**AC servo motor, 400 W, with absolute encoder**

**Who needs it**
- Builders of small automation axes: feeders, pick-and-place units, indexing tables.
- We sell the servo amplifier under our own brand and have the motors made under contract. The motor must therefore run on our amplifier as it stands.

**Ratings**
- 400 W at 3,000 rpm: 1.27 N m continuous, 3.82 N m peak. Top speed 5,000 rpm at rated torque.
- Amplifier output: 200 V three-phase, 2.8 A continuous, 8.5 A peak.
- 65,536 absolute positions a turn, sent serially on 5 V. Turns are counted on a 3.6 V cell while the drive is off.
- No holding brake.

**Targets**
- Shaft load: 245 N across, 25 mm from the mounting face, and 74 N along.
- Bearing life: 20,000 h at 3,000 rpm under that load.
- Rotor inertia: at most 25 kg mm².
- Unpowered torque ripple: under 2 % of rated torque.
- Length behind the mounting face: at most 140 mm.
- Lead outlets: all on one side, at most 15 mm above the flange square.
- Mass with leads: at most 2.1 kg.

**Must fit**
- Flange 60 mm square, four 5.5 mm holes on a 70 mm circle, pilot 50 h7 x 3.
- Shaft 14 h6, ending 30 mm from the face, key 5 x 5 x 20, M5 end thread.
- Two short leads with M23 x 1 couplings, outside thread.

**Environment and standards**
- Up to 40 °C, continuous duty, bolted to a metal plate.
- IP55 to IEC 60034-5, except where the shaft comes out.
- Winding within thermal class B, 130 °C.

**Volume and maker**
- 50,000 a year.
- The maker is a contract motor builder with machining, winding, press work, electronics assembly and test. Regional suppliers cover castings, extrusions, forgings, plastics, rubber, sintered parts, gears, plating and painting.

## Design

**What the ratings ask of the structure**

The side load acts 25 mm ahead of the face. With bearing centres 8 and 92 mm behind it, the rear bearing carries 245 × 33 / 84 = 96 N and the front one 245 + 96 = 341 N. Peak torque has to cross every joint between winding and flange.

**Filling a 60 mm square**

1. **Three-piece housing.** An extruded 6063 frame stands between a die-cast flange and a die-cast rear bracket. A one-piece cast can, 76 mm deep with 3° of inside draft, would leave up to 4 mm a side to bore away at its narrow end. The extrusion keeps one section: four flats 37 wide on the 60 square, and a 59 mm waist. The waist leaves 5.5 mm from each mounting bolt's axis, where an M5 head needs 4.25.

2. **Tie bolts from the rear.** Four M3 x 85 bolts clamp bracket and frame to the flange, so no heads interrupt the mounting face. They engage 6 mm of thread. Peak torque is 3.82 / 0.0298 = 128 N at their radius; at a friction of 0.1 that asks 320 N of clamping from each bolt; an M3 of class 8.8 gives about 2,000.

3. **Shrunk stator.** The frame is 0.09 smaller than the 54.09 stator. With both 80 K warmer, aluminium outgrows steel by 54 × 11e-6 × 80 = 0.05, so about 0.04 of grip remains and heat still reaches the frame. The H7 bore can take 0.03 of that, so the stator's tolerance must be set before release.

**Copper through a one-millimetre slot mouth**

4. **Twelve separate teeth.** The slot mouths are only about 1 mm wide at the bore. A one-piece ring would have to be wound through them by needle. Separate teeth are wound in the open, then keyed by tongue and groove and welded outside. Each is 104 sheets of 0.5 mm, 52 long.

5. **Winding.** Each tooth carries 55 turns of 0.55 wire, and four coils make a phase: 220 turns × 0.128 m = 28 m, about 2.05 Ω cold. I estimate 0.52 N m per ampere, so rated torque takes about 2.5 A. Copper loss hot is 3 × 2.5² × 2.05 × 1.35 = 52 W.

6. **Insulation and potting.** Polyester film lines each coil side, moulded PBT formers carry the turns round the tooth ends, and filled epoxy closes the whole stator and leads heat outward. A ring-shaped board joins the coils in a star.

**A rotor that is light and turns smoothly**

7. **Surface magnets on a solid core.** The 19.2 mm core is one piece with the C45 shaft. Core (6.8), magnets (7.5) and the rest (about 4) add up to roughly 18.5 kg mm². At 5,000 rpm a 3.9 g magnet pulls with 0.0039 × 524² × 0.011 = 12 N, or 0.07 MPa on a bond good for about 10; glass tape backs it. The running gap is 0.4.

8. **Two magnet rings, half a ripple apart.** Twelve slots and eight poles repeat every 15°. A moulded cage turns one ring 7.5° against the other so that their ripples cancel. Skewing the stator instead would twist every tooth, liner and coil.

**Bearings that let the rotor in**

9. **6202 in front, 6900 behind.** A second 6202, 35 across, would not pass the 25.7 stator bore; the 22 mm 6900 does. The front bearing locates the rotor: a snap ring and shoulder hold its inner ring, and a flange lip and steel retainer its outer ring. The rear one slides against a wave washer, 1.15 × 35 = 40 N, so heat cannot jam the pair.

10. **Life.** Side load, axial load and preload make about 410 N equivalent on the front bearing. Against about 7.65 kN, (7650 / 410)³ gives some 6,500 million turns, or 36,000 h. The rear one, 130 N against 2.7 kN, outlasts it.

**Reading 20 seconds of arc**

11. **Optical disc on the shaft.** One position is 360° / 65,536, or 20 arc-seconds. A small magnet sensor at the shaft end would be shorter, but most of its steps at that fineness would be error. A glass disc has tracks of 512, 511 and 496 lines: 512 × 128 gives the count, and the differences make it absolute. A ring magnet on the same hub counts turns on the cell.

12. **No separate encoder bearing.** This saves length and pieces, but rear-seat play of 0.01 to 0.02 grows by 100 / 84 on its way back to the disc. At a 13.8 track radius it reads as 3 to 6 minutes of arc when a side load reverses.

**Leads, earth and water**

13. **Outlets.** Both sit on the top flat. The power lead leaves forward at 15°; the encoder lead rises straight, which keeps its outlet short but needs bending room above. Hexagonal crimped ferrules take pull and twist, so the plugs inside stay unloaded.

14. **Gaskets against hard stops.** Cover and outlet gaskets go from 1.2 to 0.9. Steel sleeves set that at the cover and power outlet, moulded stops at the encoder outlet. Liquid gasket seals the frame joints.

15. **Earth.** The earth core ends on the rear bracket. Spring pins in bare holes carry it across both frame joints.

**How the pieces are made**

- Flange, bearing cap, bracket: A380 die-cast, with about 0.5 of stock on most turned faces.
- Frame: sawn, then both bores cut in one chucking to keep the bearings in line.
- Sheets: one progressive die; an end sheet with pierced holes separates the stacks.
- Cover, outlets, tooth insulators, cage: moulded PBT-GF30. Encoder base: moulded PPS-GF40.
- Shaft: turned, milled, seats ground between centres. Balance rings and encoder hub: turned aluminium.
- Retainer: stamped and tapped steel.
- Slot liners: polyester film, formed hot. Boards: etched FR4.
- Seals: pressed nitrile; the flat cover gasket is die-cut.
- Bought: bearings, magnets, wire, resin, disc, optical parts, connectors, couplings, screws, sleeves and pins.

**Assembly and service**

1. Insulate and wind each tooth; close and weld the ring; solder the board; test.
2. Shrink the frame on, pot the stator, press in the earth pins.
3. Bond cage, magnets and balance rings, wrap, magnetise, balance.
4. Fit the bearings, flange, retainer, snap ring and cap to the rotor, then guide it in from the front.
5. Fit earth lug, wave washer and bracket; tighten the tie bolts; plug in and close the power lead.
6. Build the encoder, set its 0.3 gap, lock the hub and calibrate.
7. Plug in the encoder lead, close cover and outlet, test.

For service, four screws release the cover, and a loop of signal wire lets it come away from the encoder.

**Check against the brief**

- Continuous 400 W within 2.8 A: to be tested; estimate 2.5 A.
- Peak torque: to be tested. With the iron saturating, the estimate at 8.5 A is 3.83 N m against 3.82, so there is no margin: the stack must be lengthened and the voltage worked out again before release.
- 5,000 rpm on 200 V: to be tested; estimate 182 V at the terminals.
- Winding under 130 °C: to be tested; estimate 110 °C in 40 °C air. There is no temperature sensor, so the amplifier must limit the heating; the buyer has yet to confirm that it does.
- 65,536 positions and turn count: met as resolution; accuracy under reversing side load is limited as in 12. That stays open: the buyer must name the allowed error; a second, opposite reader would cancel most of it.
- Amplifier supplies, no brake: met; 200 V, 5 V and the 3.6 V cell feed everything. Serial protocol and pin order are still to be had from the buyer.
- Shaft load: met; bending at the front bearing is 8.1 N m, or 24 MPa on 15 mm. The snap ring's 14.3 mm groove sees 23 MPa, some 70 with its notch; C45 endures about 250. The 74 N puts 5 MPa on its wall.
- Bearing life: met by calculation, 36,000 h against 20,000; grease life is to be tested.
- Inertia: met, about 18.5 kg mm² of 25.
- Ripple under 2 %: to be tested; estimate under 1 %.
- Length: met, 124.5 mm of 140.
- Outlet height: met, 12.3 mm of 15, at the power sleeve's lip.
- Mass: to be weighed; 1.82 kg estimated without the leads and about 1.9 kg with them, against 2.1.
- Flange, shaft and couplings: met, drawn to the brief's sizes: pilot 50 h7, shaft 14 h6, thread M23 x 1.
- IP55: to be tested. The weak spot is the power outlet, screwed down only at its rear. Its soft gasket should keep 19 % of squeeze at the front edge when new, and about 15 % after the moulding creeps. If it leaks, the outlet needs a front screw.
- 50,000 a year: the processes suit it; tooling is not costed.

design.py (build123d, millimetres) builds the pieces and their assembly, and ends with product, the parts list, where each made piece names the folder of its shop programs. Its other words: bodies: what moves as one, the first standing still; joins: how the copies of a body hold; joints: a tree, each at 0 in the pose drawn; cables: drawn only; order: each copy with the way it comes from, and how far; show: about six seconds of the product at work; stands: false if it is held, hung or bolted down; mounted: what a wall, door or bench holds; part_of: the larger machine; in_place: wound, tied or threaded where it sits; yearly: how many are made in a year; spec: the ratings, loads, sizes and flows of such a product; drives: what moves each axis; tools: tool points with their payload; tolerances: datums, sizes and fits that matter, by piece. Part 1 of 3:

FILE: design.py
"""AC servo motor: 400 W, 200 V, 3000 rpm, 60 mm flange, 16-bit absolute encoder, no brake.

Stations (names ending in _AT) are measured back from the mounting face. Front pieces are built with
+z toward the shaft end, rear pieces with +z toward the cover, outlets with +z up and +x forward.
"""
from functools import cache
from math import cos, hypot, lcm, pi, radians, sin, tan

from build123d import *


# Body section and seams
SQUARE, RIB, WAIST_D = 60, 37, 59
RELIEF_R, RIB_R = 3, 1.5
FRAME_AT, BRACKET_AT, GASKET_AT, LENGTH = 12, 88, 91, 124.5
HUB_FIT, REGISTER_FIT, CAP_FIT = 0.01, 0.01, 0.07  # taken off the encoder's stub, H6 on g5, off the spigots in the frame, H7 on js6, and off the cap's spigot
PRESS, BEARING_PRESS, SHRINK_FIT = 0.03, 0.01, 0.09  # key, sleeves and contacts; bearing seats, m5; stator in the heated frame
SPIGOT, REGISTER_TRUE = 2, 0.02  # length; zone for the axes of registers and bearing seats
LEAD_IN = 0.4
STOCK = 0.5  # on cast faces that are machined
ROOT_R = 0.6  # in the inside corners of castings and mouldings
DRAFT_OUT, DRAFT_IN, DRAFT_PLASTIC = 1.5, 3, 1
GASKET, GASKET_GAP = 1.2, 0.9  # free, and squeezed down to the stops
COVER_SLEEVE, EAR_SLEEVE, STOP_PLAY, SEAM = (4.5, 3.2), (4, 2.7), 0.2, 0.2  # split steel stops for the screws' preload, as fitted: outside, bore
BOND_PIN_D, BOND_PIN_L, BOND_PIN_OUT, BOND_PIN = 2, 8, 2.5, (9.5, -27.7)  # ISO 8752: clocks and earths each joint of the frame

# Flange: IEC 60072 style face, pilot 50 h7, four M5 bolts on a circle of 70
PLATE, PLATE_R = 6, 5
EDGE_BREAK = 0.3  # on the cut edges of the mounting face and the pilot
MOUNT_PCD, MOUNT_HOLE = 70, 5.5
PILOT_D, PILOT_H = 50, 3
RECESS_D, RECESS_AT = 47.6, 1.2
POCKET_RADII, POCKET_AT, BRIDGE = (20.5, 25.3), 4.5, 6.4  # coring round the bearing boss
RIB_CORE_D, RIB_CORE_H = 4, 8

# Bearings (bore, outside, width) and what holds them
FRONT_BEARING, FRONT_BEARING_AT = (15, 35, 11), 2.5  # 6202, sealed, clearance C3 for its tight seat
REAR_BEARING, REAR_BEARING_AT = (10, 22, 6), 89  # 6900, sealed, clearance C3; it passes the stator's bore
REAR_SEAT = REAR_BEARING[1] + 0.01  # H6: the outer ring slides
RETAINER_AT = FRONT_BEARING_AT + FRONT_BEARING[2]
RETAINER_D, RETAINER_BORE, RETAINER_T, RETAINER_ROOM = 50, 30, 2.5, 50.4
RETAINER_PEG_D, RETAINER_PEG_H, RETAINER_PEG_HOLE, RETAINER_PEG_ANGLE = 3, 1.2, 3.2, 270  # clocks the retainer in the flange
BALL_PLAY = 0.03
RING_PROUD = 0.2  # the outer ring stands out of its seat, so that the retainer clamps it against the lip
SNAP_GROOVE_D, SNAP_GROOVE_W, SNAP_T = 14.3, 1.1, 1  # DIN 471 for a 15 mm shaft
WAVE_BORE, WAVE_T, WAVE_GAP, WAVE_PRESS, WAVES, WAVE_SLIT = 17.5, 0.3, 1.2, 1.15, 3, 6  # 35 N a mm; the slit in degrees

# Bearing cap in the front recess
CAP_D, CAP_H, CAP_BOSS_D, CAP_BOSS_H, CAP_HOLE, CAP_WALL = 47.3, 2.6, 35.5, 2.2, 17, 2.5
CAP_SPIGOT_AT, CAP_INSIDE = 2.2, 25.5
CAP_GROOVE_W, CAP_GROOVE_FLOOR = 1.6, 1
CAP_PCD, CAP_SCREWS, CAP_COUNTERBORE = 42, 3, 5.8
M25_CLEAR, M3_CLEAR, TAPPING_CLEAR, TAPPING_PILOT = 2.9, 3.4, 2.4, 1.75

# Frame; tie bolts and cover screws stand in opposite pinwheels
STATOR_SEAT, REAR_BORE = 54, 53
BOLT_OFFSET, BOLT_HEIGHT = 14.5, 26
TIE_BOLT, TIE_THREAD, COVER_SCREW, COVER_THREAD = 85, 7.8, 35, 7  # lengths
TIE_HEAD_D, TIE_SINK_D = 5.5, 5.7  # countersunk flush under the cover gasket
SLOT_LENGTH, SLOT_WIDTH = 12, 3.8  # way for the power plug and the earth core
EAR_THREAD, EAR_DRILL = 3.7, 4.4  # blind

# Stator: twelve keyed teeth, 55 turns of 0.55 wire on each, potted in epoxy
TEETH, SHEET, SHEETS = 12, 0.5, 104
STACK, STACK_AT = SHEET * SHEETS, 22.5
STATOR_D, STATOR_BORE = STATOR_SEAT + SHRINK_FIT, 25.7
TOOTH_W, TIP_W, TIP_BACK, TIP_R, SLOT_FLOOR, SLOT_R = 4.3, 5.8, 13.9, 0.25, 23.5, 0.5
TONGUE_R, TONGUE_RADIUS, WELD_NOTCH = 0.5, 25.4, 0.4
INTERLOCK_D, INTERLOCK_H, INTERLOCK_PRESS, INTERLOCKS = 1.2, 0.25, 0.02, ((16, 0), (22, 0))
PEG_HOLE, PEG_RADIUS, PEG_H = 1.5, 25, 2
LINER, LINER_OUT, LINER_LAP, LINER_PLAY = 0.25, 1.5, 2, 0.02  # film; beyond each end of the stack; lap of its flaps; between films
INSULATOR_FLOOR, INSULATOR_WALL, INSULATOR_H, INSULATOR_R = 2, 0.95, 6, 0.5
INNER_WALL_W, OUTER_WALL_W, TERMINAL_BLOCK = 6.4, 11, (2, 8.4)
COIL_RADII, COIL_BUILD = (14.3, 23.1), (0.85, 3.45)
WIRE_D, TERMINAL_D, TERMINAL_HOLE, TERMINALS = 0.55, 0.8, 1.1, ((24.6, -2.2), (24.6, 2.2))
TERMINAL_FLOOR, TERMINAL_DEPTH, TERMINAL_OUT, TERMINAL_NOTCH = 4.4, 2.4, 0.3, 2.2
FIRST_TOOTH, PHASES = 60, "UWV"  # degrees; the phases start on the three top teeth, so that U, V, W turns the shaft anticlockwise, seen from the load
RING_D, RING_BORE, RING_T = 52.2, 27.5, 1.2
RING_AT = STACK_AT + STACK + INSULATOR_H
RESIN_FRONT, RESIN_SKIN, RESIN_WEDGE = INSULATOR_H + 0.2, 0.7, 0.85  # ahead of the stack; over the board; in each slot's mouth
TIP_ROOM, GUARD_H, GUARD_WALL = 0.5, 5.8, (1.35, 1.15)  # groove before the cap screws' tips; rim round the shaft, its wall at root and edge
PHASE_PADS, PHASE_HOLE, PHASE_TAIL = ((2.5, 15.8), (0, 19.3), (-2.5, 15.8)), 1.15, 0.9
POWER_SOCKET, POWER_SOCKET_Y = (10.2, 8, 4.4), 18.5
POWER_PLUG, POWER_PLUG_IN, POWER_PLUG_FLOOR = (8.2, 14.5, 3), 6, 0.8

# Shaft: end 14 h6 x 30 with a DIN 6885 key and an M5 hole
SHAFT_D, SHAFT_OUT, SHOULDER_OUT = 14, 30, 4
KEY_W, KEY_L, KEY_DEPTH, KEY_FROM_TIP = 5, 20, 3, 2
KEY_ANGLE = -30
END_THREAD, END_DRILL = 9, 12
END_SINK_D = 6
CORE_D, NECK_D, NECK_AT = 19.2, 12.5, 78  # core and neck are the bearings' shoulders
STUB_D, STUB_END_AT, STUB_FLAT, STUB_FLAT_L, STUB_CENTRE_D = 8, 106.5, 0.5, 6, 3

# Rotor: two rings of eight surface magnets under glass tape
POLES, MAGNET_RINGS, MAGNET_D, MAGNET_ARC, BOND, WRAP = 8, 2, 24.5, 40, 0.05, 0.2
SKEW = 360 / lcm(TEETH, POLES) / MAGNET_RINGS  # half a period of the cogging, so that one ring cancels the other's
CAGE_D, CAGE_WEB, FINGER_L, FINGER_PLAY = 23, 1, 2.5, 0.3  # the rim and its gate's vestige stay under the tape; the play in degrees
MAGNET_L, CORE_AT, CORE_L = STACK / MAGNET_RINGS, STACK_AT - CAGE_WEB / 2, STACK + CAGE_WEB
BALANCE_D, BALANCE_T = 24.5, 2.5

# Rear bracket, from its joint with the frame
RIM = GASKET_AT - BRACKET_AT
DISH_D, WEB_FRONT, WEB_BACK, STEP_D = 46, 2.5, 7, 49.6
BOSS_D, BOSS_WALL, BRACKET_HOLE = 27, 2, 11
SEAT_FRONT = REAR_BEARING_AT - BRACKET_AT
SEAT_FLOOR = SEAT_FRONT + REAR_BEARING[2] + WAVE_GAP
EARTH_RADIUS, EARTH_ANGLE, LUG_T, LOCK_WASHER = 18.4, 310, 0.8, (6, 3.2, 0.4)

# Encoder: three tracks 1.1 apart in one parallel beam
BOARD_T = 1.6
BASE_AT, BASE_D, BASE_FLOOR, BASE_WALL = BRACKET_AT + WEB_BACK, 47.4, 2, 1.7
BASE_PLAY, CRUSH_R, CRUSH = 0.2, 0.6, 0.02  # three ribs centre the base on the bracket's boss
BASE_SCREW_RADIUS, BASE_SCREW_ANGLES = 19, (90, 270)
PILLAR_D, PILLAR_RADIUS, PILLAR_ANGLES, PILLAR_HOLE_DEPTH = 5, 21.5, (60, 180, 300), 7
DOWEL_HOLE, DOWEL_PLAY, DOWEL_POST_D, DOWEL_ANGLES = 1.6, 0.05, 2.8, (150, 330)
WINDOW_W, WINDOW_SILL = 6, 5  # for the key that tightens the hub
POST_D, POST_H, POSTS = 4.6, 5.5, ((17.5, -5.5), (17.5, 5.5))
LAMP_INNER, LAMP_OUTER, LAMP_W = 10.2, 21.6, 17
CAN_D, CAN_H, CAN_RIM_D, LENS_D, LENS_H, LENS_GAP, CAN_PITCH, CAN_LEAD, CAN_HOLE = 4.7, 3.8, 5.4, 4.2, 1.2, 0.7, 2.54, 0.45, 0.7  # TO-46
TRACK_RADIUS, LINK_RADIUS, LINK_PITCH, LINK_HOLE = 13.8, 19.8, 2, 0.8
LINK_PIN, LINK_BODY, LINK_POST, LINK_TAIL, LINK_SOCKET_H = 0.5, 1.5, 6.5, 2.8, 4.3
DISC_AT, DISC_D, DISC_BORE, DISC_T = BASE_AT + POST_H + BOARD_T + CAN_H + LENS_H + LENS_GAP, 36, 10, 1
CENTRING = 0.1  # room on each side of the hub's spigot, in which the disc's tracks are brought to run true
HUB_NECK_D, HUB_NECK_H, HUB_FLANGE_D, HUB_SEAT, HUB_END, HUB_BORE_L, HUB_SCREW_Z = 13, 6.5, 19, 8, 2.2, 7.5, 3.3
HUB_AT = DISC_AT - HUB_SEAT
COUNT_MAGNET_D, COUNT_MAGNET_T = 15, 1.2
DETECTOR, GRATING_T, OPTICAL_GAP = (8, 6, 2), 0.7, 0.3
BOARD_AT, BOARD_D, BOARD_FLAT, BOARD_HOLE = DISC_AT + DISC_T + OPTICAL_GAP + GRATING_T + DETECTOR[2], 48.4, 22.5, 7
BASE_H = BOARD_AT - BASE_AT
SOCKET, SOCKET_Y, PLUG, WIRE_PITCH = (10.8, 4.1, 4.2), 15.5, (8.6, 5.4, 3), 1.25

# Encoder cover
COVER_AT = GASKET_AT + GASKET_GAP
COVER_L, COVER_WALL, COVER_EDGE_R = LENGTH - COVER_AT, 2, 1
NOTCH_AT, NOTCH_ROOM = 117, 3.2  # room from each screw's axis to the notch's walls
COLUMN_R, COLUMN_CORE_D, SLEEVE_GRIP = 4.8, 5, 3  # round each screw and over each tie bolt
PLUG_WAY = (10, 5.4)  # under the outlet; the encoder plug passes it
PAD_W, PAD_DEPTH, PAD_START, PAD_HOLE = 4.4, 6.2, 3.8, 5.3  # blind bosses under the outlet's screws

# Outlets and leads
POWER_D, ENCODER_D, CORE_WIRE_D, SIGNAL_WIRE_D = 7, 5, 1.6, 0.9
HOOD_AT, HOOD_BACK, HOOD_FRONT, HOOD_H = 84, 3.7, 17, 10.7
HOOD_BASE_W, HOOD_TOP_W, HOOD_LEAN, HOOD_WALL = 15, 10.6, 5, 1.6
BROW_FROM, BROW_SLOPE = 10, 10
EAR_W, EAR_R, EAR_H, EAR_SPAN = 26, 2, 6.2, 19
HEEL, HEEL_Y = (1.4, 3.8), 9.7  # pads behind the screws, against the gasket's push ahead of them
NOSE_D, NOSE_L, NOSE_HEIGHT, NOSE_RISE, NOSE_BORE, SLEEVE_LIP = 10, 5, 5.1, 15, 8.2, 3.5
NOSE_WAY, NOSE_CORE_D, CHEEK_FROM = 7.2, 4.6, 9.5
GRIP, CONE_GRIP = 0.2, 0.3  # a seal is this much under its lead and over its seat
POWER_FERRULE, ENCODER_FERRULE, FERRULE_PLAY = (8, 6.2, 4.5), (6.2, 4.4, 4), 0.1  # as crimped: across flats, bore, length
BLOCK_AT, BLOCK_L, BLOCK_W, BLOCK_H, BLOCK_R = 99, 10, 23, 7.2, 2
BLOCK_SPAN, BLOCK_EAR_H, BLOCK_POCKET = 17.6, 4, 5
CONE_D, CONE_H, CONE_TAPER, LEAD_PLAY, BLOCK_STOP_D = 7.8, 2, 0.1, 0.4, 4
LABEL_AT, LABEL_L, LABEL_W, LABEL_T = 38.5, 23, 34, 0.1

# M23 x 1 couplings, built from the mouth back along +z
COUPLING_D, MOUTH_D, MOUTH_BORE, THREAD_D, COUPLING_BORE = 26.5, 21, 19.4, 23, 17
THREAD_FROM, THREAD_TO, COLLAR_FROM, COLLAR_TO, O_RING_BORE = 4, 12, 13.5, 17, 22
SEAL_FROM, SEAL_TO, INSERT_FROM, INSERT_TO = 4.5, 8, 9.5, 25
PIN_TIP, PIN_TAIL, SPANNER, NUT_L, NUT_THREAD = 3, 28, 24, 18, 8
GLAND_D, GLAND_L, GLAND_SQUEEZE, MOUTH_SQUEEZE, INSERT_STOP = 20, 8, 1.2, 0.3, 0.25
ENCODER_SHELL, POWER_SHELL = 39, 43
COUPLING_HEADING = 111
ENCODER_MOUTH, POWER_MOUTH = (37.5, 18.5), (66.5, 25.5)
POWER_PIN_D, POWER_PIN_RADIUS, POWER_PINS = 2, 4.7, (170, 230, 290, 350)
SIGNAL_PIN_D, SIGNAL_RADII, SIGNAL_PINS = 1, (2.9, 6), (0, 1, 2, 3, 7, 8)

UP = (Align.CENTER, Align.CENTER, Align.MIN)
DOWN = (Align.CENTER, Align.CENTER, Align.MAX)


def polar(radius, angle):
    return radius * cos(radians(angle)), radius * sin(radians(angle))


def pinwheel(offset):
    """Four places, one in an end of each rib."""
    return [(offset, BOLT_HEIGHT), (-BOLT_HEIGHT, offset), (-offset, -BOLT_HEIGHT), (BOLT_HEIGHT, -offset)]


MOUNT_HOLES = [polar(MOUNT_PCD / 2, 45 + 90 * k) for k in range(4)]
CAP_ANGLES = [90 + 360 / CAP_SCREWS * k for k in range(CAP_SCREWS)]
CAP_HOLES = [polar(CAP_PCD / 2, a) for a in CAP_ANGLES]
RETAINER_PEG = polar(CAP_PCD / 2, RETAINER_PEG_ANGLE)
BASE_HOLES = [polar(BASE_SCREW_RADIUS, a) for a in BASE_SCREW_ANGLES]
PILLARS = [polar(PILLAR_RADIUS, a) for a in PILLAR_ANGLES]
DOWELS = [polar(PILLAR_RADIUS, a) for a in DOWEL_ANGLES]
CAN_LEADS = [(TRACK_RADIUS, side * CAN_PITCH / 2) for side in (-1, 1)]
REAR_BOND_PIN = (-BOND_PIN[0], BOND_PIN[1])
EARTH_HOLE = polar(EARTH_RADIUS, EARTH_ANGLE)
LINK_PINS = [(LINK_RADIUS, side * LINK_PITCH / 2) for side in (-1, 1)]
EARS = [(0, side * EAR_SPAN / 2) for side in (-1, 1)]
BLOCK_HOLES = [(0, side * BLOCK_SPAN / 2) for side in (-1, 1)]
TOOTH_ANGLES = [FIRST_TOOTH + 360 / TEETH * k for k in range(TEETH)]
TERMINAL_PADS = [[tuple(Vector(p).rotate(Axis.Z, a))[:2] for p in TERMINALS] for a in TOOTH_ANGLES]
POWER_PLACES = [polar(POWER_PIN_RADIUS, a) for a in POWER_PINS]
SIGNAL_RING = [polar(SIGNAL_RADII[1], 184 + 360 / 11 * k) for k in range(11)]
SIGNAL_PLACES = [SIGNAL_RING[k] for k in SIGNAL_PINS]
NOSE_ROOT = Vector(HOOD_FRONT - NOSE_HEIGHT * tan(radians(NOSE_RISE)), 0, NOSE_HEIGHT)
NOSE = Plane(NOSE_ROOT, x_dir=(0, 1, 0), z_dir=(cos(radians(NOSE_RISE)), 0, sin(radians(NOSE_RISE))))
NOSE_CORE = Plane(NOSE_ROOT + (-2 * HOOD_WALL, 0, 0.5), z_dir=(1, 0, 0))


def half_section(*points):
    """A sketch of (radius, z) corners, to revolve about Z."""
    with BuildSketch(Plane.XZ) as section:
        Polygon(*points, align=None)
    return section.sketch


def corners_at(sketch, *points):
    return [sketch.vertices().sort_by_distance((*p, 0))[0] for p in points]


def circles_at(part, *places):
    """The round edges about Z that lie nearest each (radius, z)."""
    rounds = [edge for edge in part.edges().filter_by(GeomType.CIRCLE) if hypot(edge.arc_center.X, edge.arc_center.Y) < 0.01]
    return [min(rounds, key=lambda edge: hypot(edge.radius - radius, edge.arc_center.Z - z)) for radius, z in places]


@cache
def body_outline():
    """Four flats on a round waist; the reliefs between them give way to the mounting bolts."""
    with BuildSketch() as outline:
        Rectangle(SQUARE, RIB)
        Rectangle(RIB, SQUARE)
        Circle(WAIST_D / 2)
        fillet([v for v in outline.vertices() if hypot(v.X, v.Y) < SQUARE / 2], RELIEF_R)
        fillet([v for v in outline.vertices() if hypot(v.X, v.Y) > hypot(SQUARE, RIB) / 2 - 0.1], RIB_R)
    return outline.sketch


# ---------------------------------------------------------------- housing


@cache
def flange_casting():
    """The flange as it leaves the die, which parts at the back of the plate."""
    back, bore, lip = -FRAME_AT - SPIGOT - STOCK, FRONT_BEARING[1] / 2, -FRONT_BEARING_AT - STOCK
    lean = tan(radians(DRAFT_IN))
    with BuildPart() as casting:
        with BuildSketch(Plane.XY.offset(-PLATE)):
            RectangleRounded(SQUARE, SQUARE, PLATE_R)
        extrude(amount=PLATE + STOCK, taper=DRAFT_OUT)
        with BuildSketch(Plane.XY.offset(-PLATE)):
            add(body_outline())
        extrude(amount=-(FRAME_AT - PLATE + STOCK), taper=DRAFT_OUT)
        with Locations((0, 0, STOCK)):
            Cone(PILOT_D / 2 + STOCK + 0.2, PILOT_D / 2 + STOCK, PILOT_H, align=UP)
        with Locations((0, 0, back)):
            Cone(STATOR_SEAT / 2 + STOCK, STATOR_SEAT / 2 + STOCK + 0.2, SPIGOT, align=UP)
        # Recess and bearing seat, with the lip between them
        recess, seat, hole = RECESS_D / 2 - 0.3, bore - 0.25, RETAINER_BORE / 2 - STOCK
        revolve(half_section((0, back), (seat, back), (seat - 0.5, lip), (hole - 0.15, lip), (hole, STOCK - RECESS_AT),
                             (recess - 0.4, STOCK - RECESS_AT), (recess, PILOT_H + STOCK), (0, PILOT_H + STOCK)), Axis.Z, mode=Mode.SUBTRACT)
        fillet(circles_at(casting, (PILOT_D / 2, STOCK), (recess, STOCK - RECESS_AT), (seat, lip), (STATOR_SEAT / 2, -FRAME_AT - STOCK)), ROOT_R)
        with BuildSketch(Plane.XY.offset(back)) as pockets:
            Circle(POCKET_RADII[1])
            Circle(POCKET_RADII[0], mode=Mode.SUBTRACT)
            with Locations(*[Rot(0, 0, a) * Pos(CAP_PCD / 2, 0) for a in (*CAP_ANGLES, RETAINER_PEG_ANGLE)]):
                Rectangle(2 * BRIDGE, BRIDGE, mode=Mode.SUBTRACT)
            fillet(pockets.vertices(), 1.5)
        extrude(amount=-POCKET_AT - back, taper=DRAFT_IN, mode=Mode.SUBTRACT)
        fillet(casting.edges().filter_by_position(Axis.Z, -POCKET_AT - 0.01, -POCKET_AT + 0.01), 0.8)
        for offset, d in ((BOLT_OFFSET, 2.5), (-BOLT_OFFSET, RIB_CORE_D)):  # the ends of the ribs are cored
            with Locations(*[(x, y, -FRAME_AT - STOCK - ROOT_R) for x, y in pinwheel(offset)]):
                Cone(d / 2, d / 2 - RIB_CORE_H * lean, RIB_CORE_H, align=UP, mode=Mode.SUBTRACT)
        with Locations(*[(x, y, -PLATE) for x, y in MOUNT_HOLES]):
            Cone(MOUNT_HOLE / 2 - 0.7, MOUNT_HOLE / 2 - 0.25, PLATE + STOCK, align=UP, mode=Mode.SUBTRACT)
    return casting.part


def make_flange():
    pilot, recess, bore, spigot = PILOT_D / 2, RECESS_D / 2, FRONT_BEARING[1] / 2, (STATOR_SEAT - REGISTER_FIT) / 2
    lip, boss, end = RETAINER_BORE / 2, RING_PROUD - RETAINER_AT, -FRAME_AT - SPIGOT
    with BuildPart() as flange:
        add(flange_casting())
        # Turned all over: face, pilot, recess, lip, bearing seat and the spigot for the frame
        revolve(half_section(
            (SQUARE, 0), (pilot, 0), (pilot, PILOT_H - EDGE_BREAK), (pilot - EDGE_BREAK, PILOT_H),
            (recess + EDGE_BREAK, PILOT_H), (recess, PILOT_H - EDGE_BREAK), (recess, -RECESS_AT),
            (lip + 0.3, -RECESS_AT), (lip, -RECESS_AT - 0.3), (lip, -FRONT_BEARING_AT), (bore, -FRONT_BEARING_AT), (bore, boss + LEAD_IN), (bore + LEAD_IN, boss),
            (RETAINER_ROOM / 2, boss), (RETAINER_ROOM / 2, end), (spigot - LEAD_IN, end), (spigot, end + LEAD_IN), (spigot, -FRAME_AT), (SQUARE, -FRAME_AT)),
            Axis.Z, mode=Mode.INTERSECT)
        face = flange.faces().filter_by(Plane.XY).filter_by_position(Axis.Z, -0.01, 0.01)[0]
        chamfer(face.outer_wire().edges(), EDGE_BREAK)
        with Locations(*MOUNT_HOLES):
            CounterSinkHole(MOUNT_HOLE / 2, MOUNT_HOLE / 2 + EDGE_BREAK, counter_sink_angle=90)
        with Locations(*CAP_HOLES):
            Hole(M25_CLEAR / 2)
        with Locations(*[(x, y, -FRAME_AT) for x, y in pinwheel(BOLT_OFFSET)]):  # M3 for the tie bolts
            Cylinder(3 / 2, TIE_THREAD, align=UP, mode=Mode.SUBTRACT)
            Cylinder(2.5 / 2, TIE_THREAD + 1, align=UP, mode=Mode.SUBTRACT)
        with Locations((*BOND_PIN, -FRAME_AT)):
            Cylinder(BOND_PIN_D / 2, BOND_PIN_OUT + 0.5, align=UP, mode=Mode.SUBTRACT)
        with Locations((*RETAINER_PEG, boss)):
            Cylinder(RETAINER_PEG_HOLE / 2, RETAINER_PEG_H + 0.5, align=UP, mode=Mode.SUBTRACT)
    return flange.part


@cache
def cap_casting():
    """The bearing cap as cast; z = 0 is the face under the screw heads."""
    spigot, inside, back = RETAINER_BORE / 2 + STOCK, CAP_INSIDE / 2, -CAP_SPIGOT_AT - STOCK
    boss, groove = CAP_BOSS_D / 2, CAP_BOSS_D / 2 + CAP_GROOVE_W
    with BuildPart() as casting:
        with BuildSketch(Plane.XZ) as section:
            Polygon((CAP_HOLE / 2 - STOCK, CAP_BOSS_H), (CAP_HOLE / 2 - STOCK - 0.2, CAP_BOSS_H - CAP_WALL), (inside - 0.4, CAP_BOSS_H - CAP_WALL),
                    (inside, back), (spigot, back), (spigot + 0.1, -RECESS_AT - STOCK), (CAP_D / 2, -RECESS_AT - STOCK), (CAP_D / 2 - 0.2, CAP_H),
                    (groove + 0.2, CAP_H), (groove, CAP_GROOVE_FLOOR), (boss, CAP_GROOVE_FLOOR), (boss - 0.2, CAP_BOSS_H), align=None)
            fillet(corners_at(section, (boss, CAP_BOSS_H), (inside, CAP_BOSS_H - CAP_WALL)), 0.8)
            fillet(corners_at(section, (boss, CAP_GROOVE_FLOOR), (groove, CAP_GROOVE_FLOOR)), 0.4)
        revolve(axis=Axis.Z)
    return casting.part


def make_bearing_cap():
    """Shields the bearing and backs the flange's lip."""
    hole, spigot = CAP_HOLE / 2, (RETAINER_BORE - CAP_FIT) / 2
    with BuildPart() as cap:
        add(cap_casting())
        revolve(half_section((CAP_D, CAP_BOSS_H + 1), (hole + 1.8, CAP_BOSS_H + 1), (hole, CAP_BOSS_H - 0.8), (hole, -CAP_SPIGOT_AT),
                             (spigot - 0.3, -CAP_SPIGOT_AT), (spigot, 0.3 - CAP_SPIGOT_AT), (spigot, -RECESS_AT), (CAP_D, -RECESS_AT)), Axis.Z, mode=Mode.INTERSECT)
        with Locations(*CAP_HOLES):
            Hole(M25_CLEAR / 2)
            Cylinder(CAP_COUNTERBORE / 2, CAP_H, align=UP, mode=Mode.SUBTRACT)
    return cap.part


def make_frame():
    """Extruded; z = 0 is its front end. The stator stops on the step in its bore."""
    length, seat, rear, step = BRACKET_AT - FRAME_AT, STATOR_SEAT / 2, REAR_BORE / 2, FRAME_AT - STACK_AT - STACK
    top = Plane.XZ.offset(-SQUARE / 2)
    with BuildPart() as frame:
        with BuildSketch():
            add(body_outline())
            with Locations(*pinwheel(BOLT_OFFSET)):
                Circle(M3_CLEAR / 2, mode=Mode.SUBTRACT)
        extrude(amount=-length)
        revolve(half_section((0, 0), (seat + 0.3, 0), (seat, -0.3), (seat, step), (rear, step), (rear, 0.3 - length),
                             (rear + 0.3, -length), (0, -length)), Axis.Z, mode=Mode.SUBTRACT)
        with Locations(*[(x, y, -length) for x, y in pinwheel(-BOLT_OFFSET)]):  # M3 for the cover
            Cylinder(3 / 2, COVER_THREAD, align=UP, mode=Mode.SUBTRACT)
            Cylinder(2.5 / 2, COVER_THREAD + 1.5, align=UP, mode=Mode.SUBTRACT)
        with Locations(*[(*BOND_PIN, z) for z in (0, -length)]):
            Cylinder(BOND_PIN_D / 2, 2 * (BOND_PIN_L - BOND_PIN_OUT), mode=Mode.SUBTRACT)
        with BuildSketch(top):  # way for the power plug
            with Locations((0, FRAME_AT - HOOD_AT)):
                SlotOverall(SLOT_LENGTH, SLOT_WIDTH)
        extrude(amount=SQUARE / 4, mode=Mode.SUBTRACT)
        with Locations(*[top.location * Pos(y, FRAME_AT - HOOD_AT) for _, y in EARS]):  # M2.5 for the power outlet
            Cylinder(2.5 / 2, EAR_THREAD, align=UP, mode=Mode.SUBTRACT)
            Cylinder(2.05 / 2, EAR_DRILL, align=UP, mode=Mode.SUBTRACT)
    return frame.part


@cache
def bracket_casting():
    """The rear bracket as it leaves the die, which parts at the front of the rim."""
    spigot, dish, boss, seat = REAR_BORE / 2 + STOCK, DISH_D / 2, BOSS_D / 2, REAR_BEARING[1] / 2 - 0.25
    front, rim, step, back, end = -SPIGOT - STOCK, RIM + STOCK, STEP_D / 2 + STOCK, WEB_BACK + STOCK, SEAT_FLOOR + BOSS_WALL
    with BuildPart() as casting:
        with BuildSketch(Plane.XY.offset(-STOCK)):
            add(body_outline())
        extrude(amount=rim + STOCK, taper=DRAFT_OUT)
        Cylinder(dish + 1, 8 * RIM, mode=Mode.SUBTRACT)
        with BuildSketch(Plane.XZ) as section:
            Polygon((seat, SEAT_FRONT - STOCK), (seat - 0.5, SEAT_FLOOR - STOCK), (BRACKET_HOLE / 2 - STOCK - 0.2, SEAT_FLOOR - STOCK),
                    (BRACKET_HOLE / 2 - STOCK, end), (boss + STOCK - 0.1, end), (boss + STOCK + 0.1, back), (step - 0.2, back), (step + 0.1, rim),
                    (spigot + 0.15, -STOCK), (spigot, front), (dish + 0.4, front), (dish, WEB_FRONT), (boss + 0.3, WEB_FRONT), (boss, SEAT_FRONT - STOCK), align=None)
            fillet(corners_at(section, (dish, WEB_FRONT), (boss, WEB_FRONT)), 1)
            fillet(corners_at(section, (boss + STOCK, back), (seat, SEAT_FLOOR - STOCK)), ROOT_R)
        revolve(axis=Axis.Z)
        fillet(circles_at(casting, (spigot, -STOCK), (step, rim)), ROOT_R)
    return casting.part


def make_rear_bracket():
    spigot, seat, hole, boss = (REAR_BORE - REGISTER_FIT) / 2, REAR_SEAT / 2, BRACKET_HOLE / 2, BOSS_D / 2
    end, outside, step = SEAT_FLOOR + BOSS_WALL, DISH_D / 2 - 2, STEP_D / 2
    with BuildPart() as bracket:
        add(bracket_casting())
        # Turned: joint face, spigot and bearing seat in front; seats and pilots for encoder and cover behind
        revolve(half_section(
            (SQUARE, 0), (spigot, 0), (spigot, LEAD_IN - SPIGOT), (spigot - LEAD_IN, -SPIGOT), (outside, -SPIGOT), (outside, SEAT_FRONT),
            (seat + LEAD_IN, SEAT_FRONT), (seat, SEAT_FRONT + LEAD_IN), (seat, SEAT_FLOOR), (hole, SEAT_FLOOR), (hole, end),
            (boss - LEAD_IN, end), (boss, end - LEAD_IN), (boss, WEB_BACK), (step - LEAD_IN, WEB_BACK), (step, WEB_BACK - LEAD_IN),
            (step, RIM), (SQUARE, RIM)), Axis.Z, mode=Mode.INTERSECT)
        with Locations(*pinwheel(BOLT_OFFSET)):
            Hole(M3_CLEAR / 2)
        with Locations(*[(x, y, RIM) for x, y in pinwheel(-BOLT_OFFSET)]):
            CounterSinkHole(M3_CLEAR / 2, TIE_SINK_D / 2, counter_sink_angle=90)
        with Locations(REAR_BOND_PIN):
            Hole(BOND_PIN_D / 2)
        with Locations(*BASE_HOLES):
            Hole(2.5 / 2)
        with Locations(EARTH_HOLE):
            Hole(3 / 2)
    return bracket.part


@cache
def cover_mouth():
    """The opening of the cover: its outline less the wall, up to the screws in each rib."""
    with BuildSketch() as mouth:
        Circle(WAIST_D / 2 - COVER_WALL)
        for turn in (0, 90):
            Rectangle(2 * BOLT_OFFSET, SQUARE - 2 * COVER_WALL, rotation=turn)
    return mouth.sketch


@cache
def cover_room():
    """The room inside the cover"""
    depth, housing = COVER_L - COVER_WALL, NOTCH_AT - COVER_AT - COVER_WALL
    with BuildPart() as room:
        extrude(cover_mouth(), depth - ROOT_R, taper=DRAFT_PLASTIC)
        extrude(room.faces().sort_by(Axis.Z)[-1], ROOT_R, taper=45)  # eases the corner at the floor
        with Locations(*pinwheel(BOLT_OFFSET), *pinwheel(-BOLT_OFFSET)):  # columns press the gasket all round each screw, and centre the cover
            Cone(COLUMN_R, COLUMN_R + depth * tan(radians(DRAFT_PLASTIC)), depth, align=UP, mode=Mode.SUBTRACT)
        with BuildSketch(Plane.XY.offset(depth)):  # walls round the notches
            for turn in range(0, 360, 90):
                with Locations(Rot(0, 0, turn) * Pos(BOLT_OFFSET + NOTCH_ROOM, BOLT_HEIGHT + NOTCH_ROOM)):
                    RectangleRounded(4 * NOTCH_ROOM + 2 * COVER_WALL, 4 * NOTCH_ROOM + 2 * COVER_WALL, NOTCH_ROOM, mode=Mode.ADD)
        extrude(amount=housing - depth, taper=DRAFT_PLASTIC, mode=Mode.SUBTRACT)
        with BuildSketch(Plane.XY.offset(PAD_START)):  # ribs that take the outlet's screws
            with Locations(*[(y, SQUARE / 2) for _, y in BLOCK_HOLES]):
                RectangleRounded(PAD_W, 2 * PAD_DEPTH, 0.8)
        extrude(amount=depth, taper=-DRAFT_PLASTIC / 2, mode=Mode.SUBTRACT)
    return room.part


def make_encoder_cover():
    floor, seat = NOTCH_AT - COVER_AT, Plane.XZ.offset(-SQUARE / 2)
    with BuildPart() as cover:
        extrude(body_outline(), COVER_L, taper=DRAFT_PLASTIC)
        fillet(cover.edges().group_by(Axis.Z)[-1], COVER_EDGE_R * 0.8)
        with BuildSketch(seat):  # level seat for the outlet
            with Locations((0, BLOCK_AT - COVER_AT)):
                RectangleRounded(BLOCK_W, BLOCK_L, BLOCK_R)
        extrude(amount=COVER_WALL / 2)
        add(cover_room(), mode=Mode.SUBTRACT)
        with BuildSketch(Plane.XY.offset(floor)):  # notches for the screw heads
            for turn in range(0, 360, 90):
                with Locations(Rot(0, 0, turn) * Pos(BOLT_OFFSET + NOTCH_ROOM, BOLT_HEIGHT + NOTCH_ROOM)):
                    RectangleRounded(4 * NOTCH_ROOM, 4 * NOTCH_ROOM, NOTCH_ROOM - 1)
        extrude(amount=COVER_L, taper=-DRAFT_PLASTIC, mode=Mode.SUBTRACT)
        with Locations(*pinwheel(BOLT_OFFSET)):
            Cylinder((COVER_SLEEVE[0] - PRESS) / 2, floor, align=UP, mode=Mode.SUBTRACT)
            Cone(COVER_SLEEVE[0] / 2 + 0.2, (COVER_SLEEVE[0] - PRESS) / 2, floor - SLEEVE_GRIP, align=UP, mode=Mode.SUBTRACT)
        with Locations(*pinwheel(-BOLT_OFFSET)):  # the columns over the tie bolts are cored
            Cone(COLUMN_CORE_D / 2, COLUMN_CORE_D / 2 - 0.4, COVER_L - COVER_WALL, align=UP, mode=Mode.SUBTRACT)
        with BuildSketch(seat):
            with Locations((0, BLOCK_AT - COVER_AT)):
                RectangleRounded(*PLUG_WAY, 1.5)
        extrude(amount=2 * COVER_WALL, taper=DRAFT_PLASTIC, mode=Mode.SUBTRACT)
        with Locations(seat.location * Pos(0, BLOCK_AT - COVER_AT)):
            with Locations(*[(y, 0) for _, y in BLOCK_HOLES]):
                Cylinder(TAPPING_PILOT / 2, PAD_HOLE, align=UP, mode=Mode.SUBTRACT)
    return cover.part


def make_cover_gasket():
    """Covers the whole rim and the heads of the tie bolts; the bracket's step centres it."""
    with BuildPart() as gasket:
        with BuildSketch():
            add(body_outline())
            Circle((STEP_D + STOP_PLAY) / 2, mode=Mode.SUBTRACT)
            with Locations(*pinwheel(BOLT_OFFSET)):
                Circle((COVER_SLEEVE[0] + STOP_PLAY) / 2, mode=Mode.SUBTRACT)
        extrude(amount=GASKET)
    return gasket.part


def split_tube(outside, bore, length, edge=0):
    """Rolled from strip with an open seam; it springs out against its hole."""
    with BuildPart() as tube:
        add(ring(outside, bore, length, edge))
        Box(outside, SEAM, length, align=(Align.MIN, Align.CENTER, Align.MIN), mode=Mode.SUBTRACT)
    return tube.part


def make_bond_pin():
    """Bites into the bare holes on both sides of a sealed joint."""
    return split_tube(BOND_PIN_D + PRESS, 0.6 * BOND_PIN_D, BOND_PIN_L, 0.2)


def make_label():
    with BuildPart() as label:
        with BuildSketch():
            RectangleRounded(LABEL_L, LABEL_W, 1)
        extrude(amount=LABEL_T)
    return label.part


# ---------------------------------------------------------------- outlets


def hood_body(inset, base=HOOD_BASE_W, top=HOOD_TOP_W, back=HOOD_BACK):
    """A hood with leaning sides and a front square to the lead, drawn in by inset all round."""
    front = HOOD_FRONT - inset / cos(radians(NOSE_RISE))
    with BuildPart() as hood:
        for z in (0, HOOD_H - inset):
            start, end = inset - back + z * tan(radians(HOOD_LEAN)), front - z * tan(radians(NOSE_RISE))
            with BuildSketch(Plane.XY.offset(z)):
                with Locations(((start + end) / 2, 0)):
                    Rectangle(end - start, base - 2 * inset - (base - top) * z / HOOD_H)
        loft(ruled=True)
    return hood.part


@cache
def hood_room():
    """The room in the hood; it narrows to two cheeks, which hold the ferrule by its flats"""
    cheeks = POWER_FERRULE[0] + 2 * HOOD_WALL
    with BuildPart() as room:
        add(hood_body(HOOD_WALL))
        split(bisect_by=Plane((CHEEK_FROM, 0, 0), z_dir=(-1, 0, -tan(radians(HOOD_LEAN)))))
        fillet([e for e in room.edges() if e.center().Z > 0.1 and e.center().X < CHEEK_FROM / 2], 0.5)
        add(hood_body(HOOD_WALL, cheeks + 3 * FERRULE_PLAY, cheeks - FERRULE_PLAY / 2, -CHEEK_FROM / 2))
    return room.part


@cache
def outlet_moulding():
    """The power outlet as moulded, with a level core hole in its nose."""
    with BuildPart() as moulding:
        add(hood_body(0))
        split(bisect_by=Plane((BROW_FROM, 0, HOOD_H), z_dir=(-tan(radians(BROW_SLOPE)), 0, -1)))
        fillet([e for e in moulding.edges() if e.center().Z > 0.1], 0.6)
        with BuildSketch():
            RectangleRounded(2 * HOOD_BACK, EAR_W, EAR_R)
        extrude(amount=EAR_H, taper=DRAFT_OUT)
        with Locations(NOSE.offset(-HOOD_WALL)):
            Cone(NOSE_D / 2, NOSE_D / 2 - 0.2, NOSE_L + HOOD_WALL, align=UP)
        split(bisect_by=Plane.XY)
        add(hood_room(), mode=Mode.SUBTRACT)
        with Locations(NOSE_CORE):
            Cone(NOSE_CORE_D / 2, NOSE_CORE_D / 2 + 0.2, 2 * NOSE_L, align=UP, mode=Mode.SUBTRACT)
        with Locations(*[(0.1 + HEEL[0] / 2 - HOOD_BACK, side * HEEL_Y) for side in (-1, 1)]):
            Box(*HEEL, GASKET_GAP, align=DOWN)
        with Locations(*EARS):
            Hole((EAR_SLEEVE[0] - PRESS) / 2)
    return moulding.part


def make_power_outlet():
    with BuildPart() as outlet:
        add(outlet_moulding())
        with Locations(NOSE):  # seat for the sleeve, and way for the lead
            Cylinder(NOSE_BORE / 2, NOSE_L, align=UP, mode=Mode.SUBTRACT)
            Cone(NOSE_WAY / 2, NOSE_BORE / 2, 0.3, align=DOWN, mode=Mode.SUBTRACT)
            Cylinder(NOSE_WAY / 2, 2 * HOOD_WALL, align=DOWN, mode=Mode.SUBTRACT)
    return outlet.part


def make_power_gasket():
    """Lies wholly on the frame; its pad enters the hood's mouth and locates it. It is soft, 40 Shore A, and only a narrow rim
    ahead of the pad, so that the hood keeps it squeezed far from the screws"""
    pad, mouth = CHEEK_FROM - SLOT_WIDTH / 2 - 2 * LEAD_IN, HOOD_BASE_W - 2 * HOOD_WALL - STOP_PLAY
    with BuildPart() as gasket:
        with BuildSketch():
            with Locations(((HOOD_FRONT - HOOD_BACK) / 2, 0)):
                RectangleRounded(HOOD_FRONT + HOOD_BACK, HOOD_BASE_W - STOP_PLAY, 0.6)
            SlotOverall(SLOT_LENGTH, SLOT_WIDTH, rotation=90, mode=Mode.SUBTRACT)
            with Locations((CHEEK_FROM + 0.5, 0)):  # room under the ferrule and the cheeks
                RectangleRounded(POWER_FERRULE[2] + 0.5, mouth, 1, align=(Align.MIN, Align.CENTER), mode=Mode.SUBTRACT)
        extrude(amount=GASKET)
        with BuildSketch(Plane.XY.offset(GASKET)):
            with Locations(((CHEEK_FROM + SLOT_WIDTH / 2) / 2, 0)):
                RectangleRounded(pad, mouth, 1)
        extrude(amount=0.6, taper=NOSE_RISE)
    return gasket.part


def make_ferrule(flats, bore, length):
    """Crimped to a hexagon on the jacket, so that it takes pull and twist"""
    with BuildPart() as ferrule:
        with BuildSketch() as section:
            RegularPolygon(flats / 2, 6, major_radius=False, rotation=90)
            fillet(section.vertices(), 1)
            Circle(bore / 2, mode=Mode.SUBTRACT)
        extrude(amount=length)
    return ferrule.part


def make_power_sleeve():
    """Squeezed between the nose and the lead, which it seals."""
    bore, outside = (POWER_D - GRIP) / 2, (NOSE_BORE + GRIP) / 2
    with BuildPart() as sleeve:
        revolve(half_section((bore, 0), (outside, 0), (outside, NOSE_L), (NOSE_D / 2 - 0.2, NOSE_L),
                             (outside, NOSE_L + SLEEVE_LIP), (bore, NOSE_L + SLEEVE_LIP)), Axis.Z)
    return sleeve.part


def make_encoder_outlet():
    with BuildPart() as outlet:
        with BuildSketch():
            RectangleRounded(BLOCK_L, BLOCK_W, BLOCK_R)
        extrude(amount=BLOCK_H, taper=DRAFT_PLASTIC)
        fillet(outlet.edges().group_by(Axis.Z)[-1], 0.5)
        with BuildSketch(Plane.XY.offset(BLOCK_EAR_H)):  # pockets for the screw heads, open at the ends
            with Locations(*[(0, y * (1 + BLOCK_POCKET / BLOCK_SPAN)) for _, y in BLOCK_HOLES]):
                SlotCenterToCenter(BLOCK_POCKET, BLOCK_POCKET, rotation=90)
        extrude(amount=BLOCK_H, taper=-DRAFT_PLASTIC, mode=Mode.SUBTRACT)
        lead = (ENCODER_D + LEAD_PLAY) / 2
        revolve(half_section((0, 0), (CONE_D / 2, 0), (CONE_D / 2 - CONE_TAPER * CONE_H, CONE_H), (lead - 0.1, CONE_H), (lead + 0.05, BLOCK_H), (0, BLOCK_H)),
                Axis.Z, mode=Mode.SUBTRACT)
        with BuildSketch(Plane.XY.offset(CONE_H)):  # holds the ferrule by its flats
            RegularPolygon(ENCODER_FERRULE[0] / 2 + 0.8 * FERRULE_PLAY, 6, major_radius=False, rotation=90)
        extrude(amount=ENCODER_FERRULE[2], taper=DRAFT_PLASTIC / 2, mode=Mode.SUBTRACT)
        with Locations(*[(x, y, -GASKET_GAP) for x, y in BLOCK_HOLES]):
            Cylinder(BLOCK_STOP_D / 2, GASKET_GAP, align=UP)
            Cone(TAPPING_CLEAR / 2 + 0.05, TAPPING_CLEAR / 2, BLOCK_EAR_H + GASKET_GAP, align=UP, mode=Mode.SUBTRACT)
    return outlet.part


def make_encoder_seal():
    """A gasket with a cone that the outlet wedges onto the lead"""
    foot, height = (CONE_D + CONE_GRIP) / 2, CONE_H + (GASKET_GAP - GASKET) / 2
    with BuildPart() as seal:
        with BuildSketch():
            RectangleRounded(BLOCK_L, BLOCK_W, BLOCK_R)
            with Locations(*BLOCK_HOLES):
                Circle((BLOCK_STOP_D + STOP_PLAY) / 2, mode=Mode.SUBTRACT)
        extrude(amount=GASKET)
        with Locations((0, 0, GASKET)):
            Cone(foot, foot - CONE_TAPER * height, height, align=UP)
        Hole((ENCODER_D - CONE_GRIP) / 2)
    return seal.part


# ---------------------------------------------------------------- stator


@cache
def tooth_blank():
    """One sheet of one tooth, along +x from the motor's axis, with a tongue on one edge of its yoke and a groove in the other."""
    half, far = 180 / TEETH, STATOR_D / 2 + 2
    side = [(STATOR_BORE / 2 - 1, TIP_W / 2), (TIP_BACK, TIP_W / 2), (TIP_BACK, TOOTH_W / 2), (SLOT_FLOOR, TOOTH_W / 2),
            (SLOT_FLOOR, SLOT_FLOOR * tan(radians(half))), polar(far, half)]
    with BuildPart() as lamination:
        with BuildSketch() as tooth:
            Polygon(*[(x, -y) for x, y in side], *side[::-1], align=None)
            Circle(STATOR_D / 2, mode=Mode.INTERSECT)
            Circle(STATOR_BORE / 2, mode=Mode.SUBTRACT)
            fillet(corners_at(tooth, *[(SLOT_FLOOR, s * TOOTH_W / 2) for s in (-1, 1)]), SLOT_R)
            fillet(corners_at(tooth, *[(x, s * w / 2) for x, w in ((STATOR_BORE / 2, TIP_W), (TIP_BACK, TIP_W), (TIP_BACK, TOOTH_W)) for s in (-1, 1)]), TIP_R)
            chamfer(corners_at(tooth, polar(STATOR_D / 2, half), polar(STATOR_D / 2, -half)), WELD_NOTCH)
            with Locations(polar(TONGUE_RADIUS, half)):
                Circle(TONGUE_R)
            with Locations(polar(TONGUE_RADIUS, -half)):
                Circle(TONGUE_R, mode=Mode.SUBTRACT)
            with Locations((PEG_RADIUS, 0)):
                Circle(PEG_HOLE / 2, mode=Mode.SUBTRACT)
        extrude(amount=SHEET)
    return lamination.part


def make_tooth_lamination():
    """Two half-sheared pegs enter the pits of the next sheet, so that a tooth leaves the die as one stack."""
    with BuildPart() as lamination:
        add(tooth_blank())
        with Locations(*INTERLOCKS):
            Cylinder(INTERLOCK_D / 2, INTERLOCK_H, align=UP, mode=Mode.SUBTRACT)
            with Locations((0, 0, SHEET)):
                Cylinder((INTERLOCK_D + INTERLOCK_PRESS) / 2, INTERLOCK_H, align=UP)
    return lamination.part


def make_end_lamination():
    """Pierced in place of the pegs, which parts one stack from the next."""
    with BuildPart() as lamination:
        add(tooth_blank())
        with Locations(*INTERLOCKS):
            Hole(INTERLOCK_D / 2)
    return lamination.part


def beside_slot(x, offset):
    """A point that lies so far from the middle of the slot, toward the tooth."""
    return x, x * tan(pi / TEETH) - offset / cos(pi / TEETH)


def liner_path():
    """The corners of the film's middle: short flap, tooth tip, flank, slot floor, long flap."""
    tip, floor, flank = TIP_BACK + LINER / 2, SLOT_FLOOR - LINER / 2, (TOOTH_W + LINER) / 2
    over, under = (LINER + LINER_PLAY) / 2, 1.5 * (LINER + LINER_PLAY)
    return [beside_slot(tip + LINER + LINER_LAP, under), beside_slot(tip, under), (tip, flank), (floor, flank), beside_slot(floor, over), beside_slot(tip + LINER, over)]


def creased_film(corners):
    with BuildPart() as film:
        with BuildSketch():
            with BuildLine():
                FilletPolyline(*corners, radius=SLOT_R - LINER / 2)
            trace(line_width=LINER)
        extrude(amount=STACK / 2 + LINER_OUT, both=True)
    return film.part


def make_slot_liner():
    """Stuck to one flank of a tooth. Its flaps stand open for winding and are then folded over the coil's side, where they lap,
    so that one film lies between wire and iron everywhere, and two between phases."""
    return creased_film(liner_path())


@cache
def insulator_body():
    inner, outer = TIP_BACK - 0.05 - INSULATOR_WALL / 2, SLOT_FLOOR + 0.05 + INSULATOR_WALL / 2
    with BuildPart() as insulator:
        with BuildSketch(Plane.YZ.offset(inner)) as saddle:
            Rectangle(TOOTH_W - 0.05, INSULATOR_FLOOR, align=(Align.CENTER, Align.MIN))
            fillet(saddle.vertices().group_by(Axis.Y)[-1], INSULATOR_R)
        extrude(amount=outer - inner)
        for x, size in ((inner, (INSULATOR_WALL, INNER_WALL_W)), (outer, (INSULATOR_WALL, OUTER_WALL_W)), (outer + TERMINAL_BLOCK[0] / 2 - 0.2, TERMINAL_BLOCK)):
            with BuildSketch():
                with Locations((x, 0)):
                    RectangleRounded(*size, 0.3)
            extrude(amount=INSULATOR_H, taper=DRAFT_PLASTIC / 2)
    return insulator.part


def make_tooth_insulator():
    """Carries the coil round one end of a tooth; its peg sits in the yoke. At the rear it holds two bonded terminal pins and bears the board."""
    with BuildPart() as insulator:
        add(insulator_body())
        with Locations(*[(*p, TERMINAL_FLOOR) for p in TERMINALS]):
            Box(2 * TERMINAL_BLOCK[0], TERMINAL_NOTCH, INSULATOR_H, align=UP, mode=Mode.SUBTRACT)
            Cylinder((TERMINAL_D + BOND) / 2, TERMINAL_DEPTH, align=DOWN, mode=Mode.SUBTRACT)
        with Locations((PEG_RADIUS, 0)):
            Cone(PEG_HOLE / 2 - 0.15, PEG_HOLE / 2 - 0.03, PEG_H, align=DOWN)
    return insulator.part


def make_terminal_pin():
    """Its point finds the hole in the board; z = 0 is the end of the stack."""
    foot, tip = TERMINAL_FLOOR - TERMINAL_DEPTH, INSULATOR_H + RING_T + TERMINAL_OUT
    with BuildPart() as pin:
        revolve(half_section((0, foot), (TERMINAL_D / 2, foot), (TERMINAL_D / 2, tip - 0.6), (0.1, tip), (0, tip)), Axis.Z)
    return pin.part

@cache
def coil_body():
    with BuildPart() as body:
        for radius, build in zip(COIL_RADII, COIL_BUILD):
            with BuildSketch(Plane.YZ.offset(radius)):
                RectangleRounded(TOOTH_W + 2 * (LINER + build), STACK + 2 * (INSULATOR_FLOOR + build), INSULATOR_R + build)
        loft(ruled=True)
    return body.part


def make_coil():
    """The winding of one tooth; the winder wraps its start and finish round the terminal pins."""
    wrap = -STACK / 2 - TERMINAL_FLOOR - WIRE_D
    with BuildPart() as coil:
        add(coil_body())
        with BuildSketch(Plane.YZ):
            RectangleRounded(TOOTH_W + 2 * LINER, STACK + 2 * INSULATOR_FLOOR, INSULATOR_R)
        extrude(amount=STATOR_D / 2, mode=Mode.SUBTRACT)
        with Locations(*[(*p, wrap) for p in TERMINALS]):
            Cylinder(TERMINAL_D / 2 + WIRE_D, 2 * WIRE_D)
            Cylinder(WIRE_D / 2, 2, rotation=(0, 90, 0), align=DOWN)
            Cylinder(TERMINAL_D / 2 + 0.01, 2 * WIRE_D, mode=Mode.SUBTRACT)
    return coil.part


def make_connection_board():
    """Joins the twelve coils into a star and carries the socket for the three phases."""
    with BuildPart() as board:
        with BuildSketch():
            Circle(RING_D / 2)
            Circle(RING_BORE / 2, mode=Mode.SUBTRACT)
            with Locations(*[p for pair in TERMINAL_PADS for p in pair]):
                Circle(TERMINAL_HOLE / 2, mode=Mode.SUBTRACT)
            with Locations(*PHASE_PADS):
                Circle(PHASE_HOLE / 2, mode=Mode.SUBTRACT)
        extrude(amount=RING_T)
    return board.part


def make_power_socket():
    """Lies on the board with its mouth under the slot in the frame; z = 0 is the board's face."""
    mouth = POWER_SOCKET_Y + POWER_SOCKET[1] / 2
    with BuildPart() as socket:
        with Locations((0, POWER_SOCKET_Y)):
            Box(*POWER_SOCKET, align=UP)
        with Locations((0, mouth, POWER_PLUG_FLOOR)):
            Box(POWER_PLUG[0], POWER_PLUG_IN, POWER_PLUG[2], align=(Align.CENTER, Align.MAX, Align.MIN), mode=Mode.SUBTRACT)
        with Locations((0, mouth - POWER_PLUG_IN + 1.3, POWER_SOCKET[2] / 2)):  # window for the plug's latch
            Box(3.2, 1.2, POWER_SOCKET[2], align=UP, mode=Mode.SUBTRACT)
        with Locations(*PHASE_PADS):
            Cylinder(PHASE_TAIL / 2, RING_T + 2 * TERMINAL_OUT, align=DOWN)
    return socket.part


def make_stator_resin():
    """Epoxy, cast round a mandrel with the stator in its frame. It shuts in both winding heads, the board and the slots' mouths,
    and leads their heat to the frame. z = 0 is the middle of the stack; what soaks in between the turns isn't drawn"""
    end, bore, board = STACK / 2, STATOR_BORE / 2, STACK / 2 + INSULATOR_H
    front, back, screws = -end - RESIN_FRONT, board + RING_T + RESIN_SKIN, CAP_PCD / 2
    with BuildPart() as teeth:  # one wound tooth
        add(coil_body())
        with BuildSketch():
            Polygon(*[(x, side * x * tan(pi / TEETH)) for x, side in ((TIP_BACK, -1), (SLOT_FLOOR, -1), (SLOT_FLOOR, 1), (TIP_BACK, 1))], align=None)
        extrude(amount=end + LINER_OUT, both=True)
        with Locations(*[Rot(flip, 0, 0) * Pos(0, 0, end) for flip in (0, 180)]):
            add(insulator_body())
        with Locations(*[(*p, end + TERMINAL_FLOOR) for p in TERMINALS]):
            Box(2 * TERMINAL_BLOCK[0] - 0.6, TERMINAL_NOTCH, INSULATOR_H - TERMINAL_FLOOR, align=UP)
            Cylinder(TERMINAL_HOLE / 2, INSULATOR_H - TERMINAL_FLOOR + RING_T + TERMINAL_OUT, align=UP)
    with BuildPart() as resin:
        for outside, z, height in ((STATOR_SEAT, -end, -RESIN_FRONT), (REAR_BORE, end, INSULATOR_H + RING_T + RESIN_SKIN)):
            with BuildSketch(Plane.XY.offset(z)):
                Circle(outside / 2)
                Circle(bore, mode=Mode.SUBTRACT)
            extrude(amount=height)
        # A groove clears the cap screws' tips; a rim reaches toward the bracket's boss and keeps the earth core off the shaft
        revolve(half_section((screws - 2, front), (screws + 2, front), (screws + 1, front + TIP_ROOM), (screws - 1, front + TIP_ROOM)), Axis.Z, mode=Mode.SUBTRACT)
        revolve(half_section((bore, back), (bore + GUARD_WALL[0], back), (bore + GUARD_WALL[1], back + GUARD_H), (bore, back + GUARD_H)), Axis.Z)
        with PolarLocations(bore + BOND, TEETH, FIRST_TOOTH + 180 / TEETH):
            Box(TIP_BACK - bore, RESIN_WEDGE, STACK, align=(Align.MIN, Align.CENTER, Align.CENTER))
        with PolarLocations(0, TEETH, FIRST_TOOTH):
            add(teeth.part, mode=Mode.SUBTRACT)
        with Locations((0, 0, board)):
            add(ring(RING_D, RING_BORE, RING_T), mode=Mode.SUBTRACT)
            with Locations(*PHASE_PADS):
                Cylinder(PHASE_HOLE / 2, 2 * TERMINAL_OUT, align=DOWN, mode=Mode.SUBTRACT)
            with Locations((0, POWER_SOCKET_Y, RING_T)):
                Box(*POWER_SOCKET, align=UP, mode=Mode.SUBTRACT)
    return resin.part


def make_earth_lug():
    with BuildPart() as lug:
        with BuildSketch():
            Circle(2.9)
            Rectangle(5, 2.8, align=(Align.MIN, Align.CENTER))
            Circle(3.2 / 2, mode=Mode.SUBTRACT)
        extrude(amount=LUG_T)
        with BuildSketch(Plane.YZ.offset(4)):
            with Locations((0, 1.5)):
                Circle(1.5)
                Circle(CORE_WIRE_D / 2, mode=Mode.SUBTRACT)
        extrude(amount=4)
    return lug.part


# ---------------------------------------------------------------- rotor


SHAFT_STEPS = [  # diameter, and the station at which it ends
    (SHAFT_D, -SHOULDER_OUT), (FRONT_BEARING[0] + BEARING_PRESS, RETAINER_AT), (CORE_D, NECK_AT),
    (NECK_D, REAR_BEARING_AT), (REAR_BEARING[0] + BEARING_PRESS, REAR_BEARING_AT + REAR_BEARING[2]), (STUB_D - HUB_FIT, STUB_END_AT)]


def shaft_outline():
    """(radius, z) from tip to tail, with a lead-in on every step; z = 0 is the mounting face."""
    points, z = [], SHAFT_OUT
    for d, station in SHAFT_STEPS:
        if d == CORE_D:
            points += [(d / 2 - LEAD_IN, z), (d / 2, z - LEAD_IN), (d / 2, LEAD_IN - station), (d / 2 - LEAD_IN, -station)]
        elif station <= CORE_AT:
            points += [(d / 2 - LEAD_IN, z), (d / 2, z - LEAD_IN), (d / 2, -station)]
        else:
            points += [(d / 2, z), (d / 2, LEAD_IN - station), (d / 2 - LEAD_IN, -station)]
        z = -station
    return points


def make_shaft():
    with BuildPart() as shaft:
        revolve(half_section((0, SHAFT_OUT), *shaft_outline(), (0, -STUB_END_AT)), Axis.Z)
        with BuildSketch(Plane.XY.offset(-FRONT_BEARING_AT)):
            Circle(FRONT_BEARING[0])
            Circle(SNAP_GROOVE_D / 2, mode=Mode.SUBTRACT)
        extrude(amount=SNAP_GROOVE_W, mode=Mode.SUBTRACT)
        with BuildSketch(Plane.YZ.offset(SHAFT_D / 2 - KEY_DEPTH)):
            with Locations((0, SHAFT_OUT - KEY_FROM_TIP - KEY_L / 2)):
                SlotOverall(KEY_L, KEY_W - PRESS, rotation=90)
        extrude(amount=KEY_W, mode=Mode.SUBTRACT)
        with Locations((0, 0, SHAFT_OUT)):
            Cylinder(5 / 2, END_THREAD, align=DOWN, mode=Mode.SUBTRACT)
            Cylinder(4.2 / 2, END_DRILL, align=DOWN, mode=Mode.SUBTRACT)
            Cone(0, END_SINK_D / 2, END_SINK_D / 2, align=DOWN, mode=Mode.SUBTRACT)
        with Locations((0, 0, -STUB_END_AT)):  # centre, and the flat for the hub's screw, in line with the key
            Cone(STUB_CENTRE_D / 2, 0, STUB_CENTRE_D / 2, align=UP, mode=Mode.SUBTRACT)
            with Locations((STUB_D / 2 - STUB_FLAT, 0)):
                Box(STUB_D, STUB_D, STUB_FLAT_L, align=(Align.MIN, Align.CENTER, Align.MIN), mode=Mode.SUBTRACT)
    return shaft.part


def make_key():
    with BuildPart() as key:
        with BuildSketch(Plane.YZ):
            SlotOverall(KEY_L, KEY_W, rotation=90)
        extrude(amount=KEY_W)
        chamfer(key.edges().group_by(Axis.X)[-1], 0.25)
    return key.part


def make_magnet():
    with BuildPart() as magnet:
        with BuildSketch():
            Polygon((0, 0), polar(MAGNET_D, -MAGNET_ARC / 2), polar(MAGNET_D, MAGNET_ARC / 2), align=None)
            Circle(MAGNET_D / 2, mode=Mode.INTERSECT)
            Circle(CORE_D / 2 + BOND, mode=Mode.SUBTRACT)
        extrude(amount=-MAGNET_L)
    return magnet.part


def make_magnet_cage():
    """Stands between the two rings; its fingers space the magnets and set the skew. z = 0 is the front of its web."""
    half = (360 / POLES - MAGNET_ARC - FINGER_PLAY) / 2
    with BuildPart() as cage:
        Cylinder(MAGNET_D, CAGE_WEB, align=UP)
        for z, length, turn in ((0, -FINGER_L, 0), (CAGE_WEB, FINGER_L, -SKEW)):
            with BuildSketch(Plane.XY.offset(z)):
                with PolarLocations(0, POLES, 180 / POLES + turn):
                    Polygon(*[polar(r, side * half) for r, side in ((CORE_D / 3, -1), (CORE_D, -1), (CORE_D, 1), (CORE_D / 3, 1))], align=None)
            extrude(amount=length)
        Cylinder(CAGE_D / 2, MAGNET_L, mode=Mode.INTERSECT)
        Hole(CORE_D / 2 + BOND)
    return cage.part
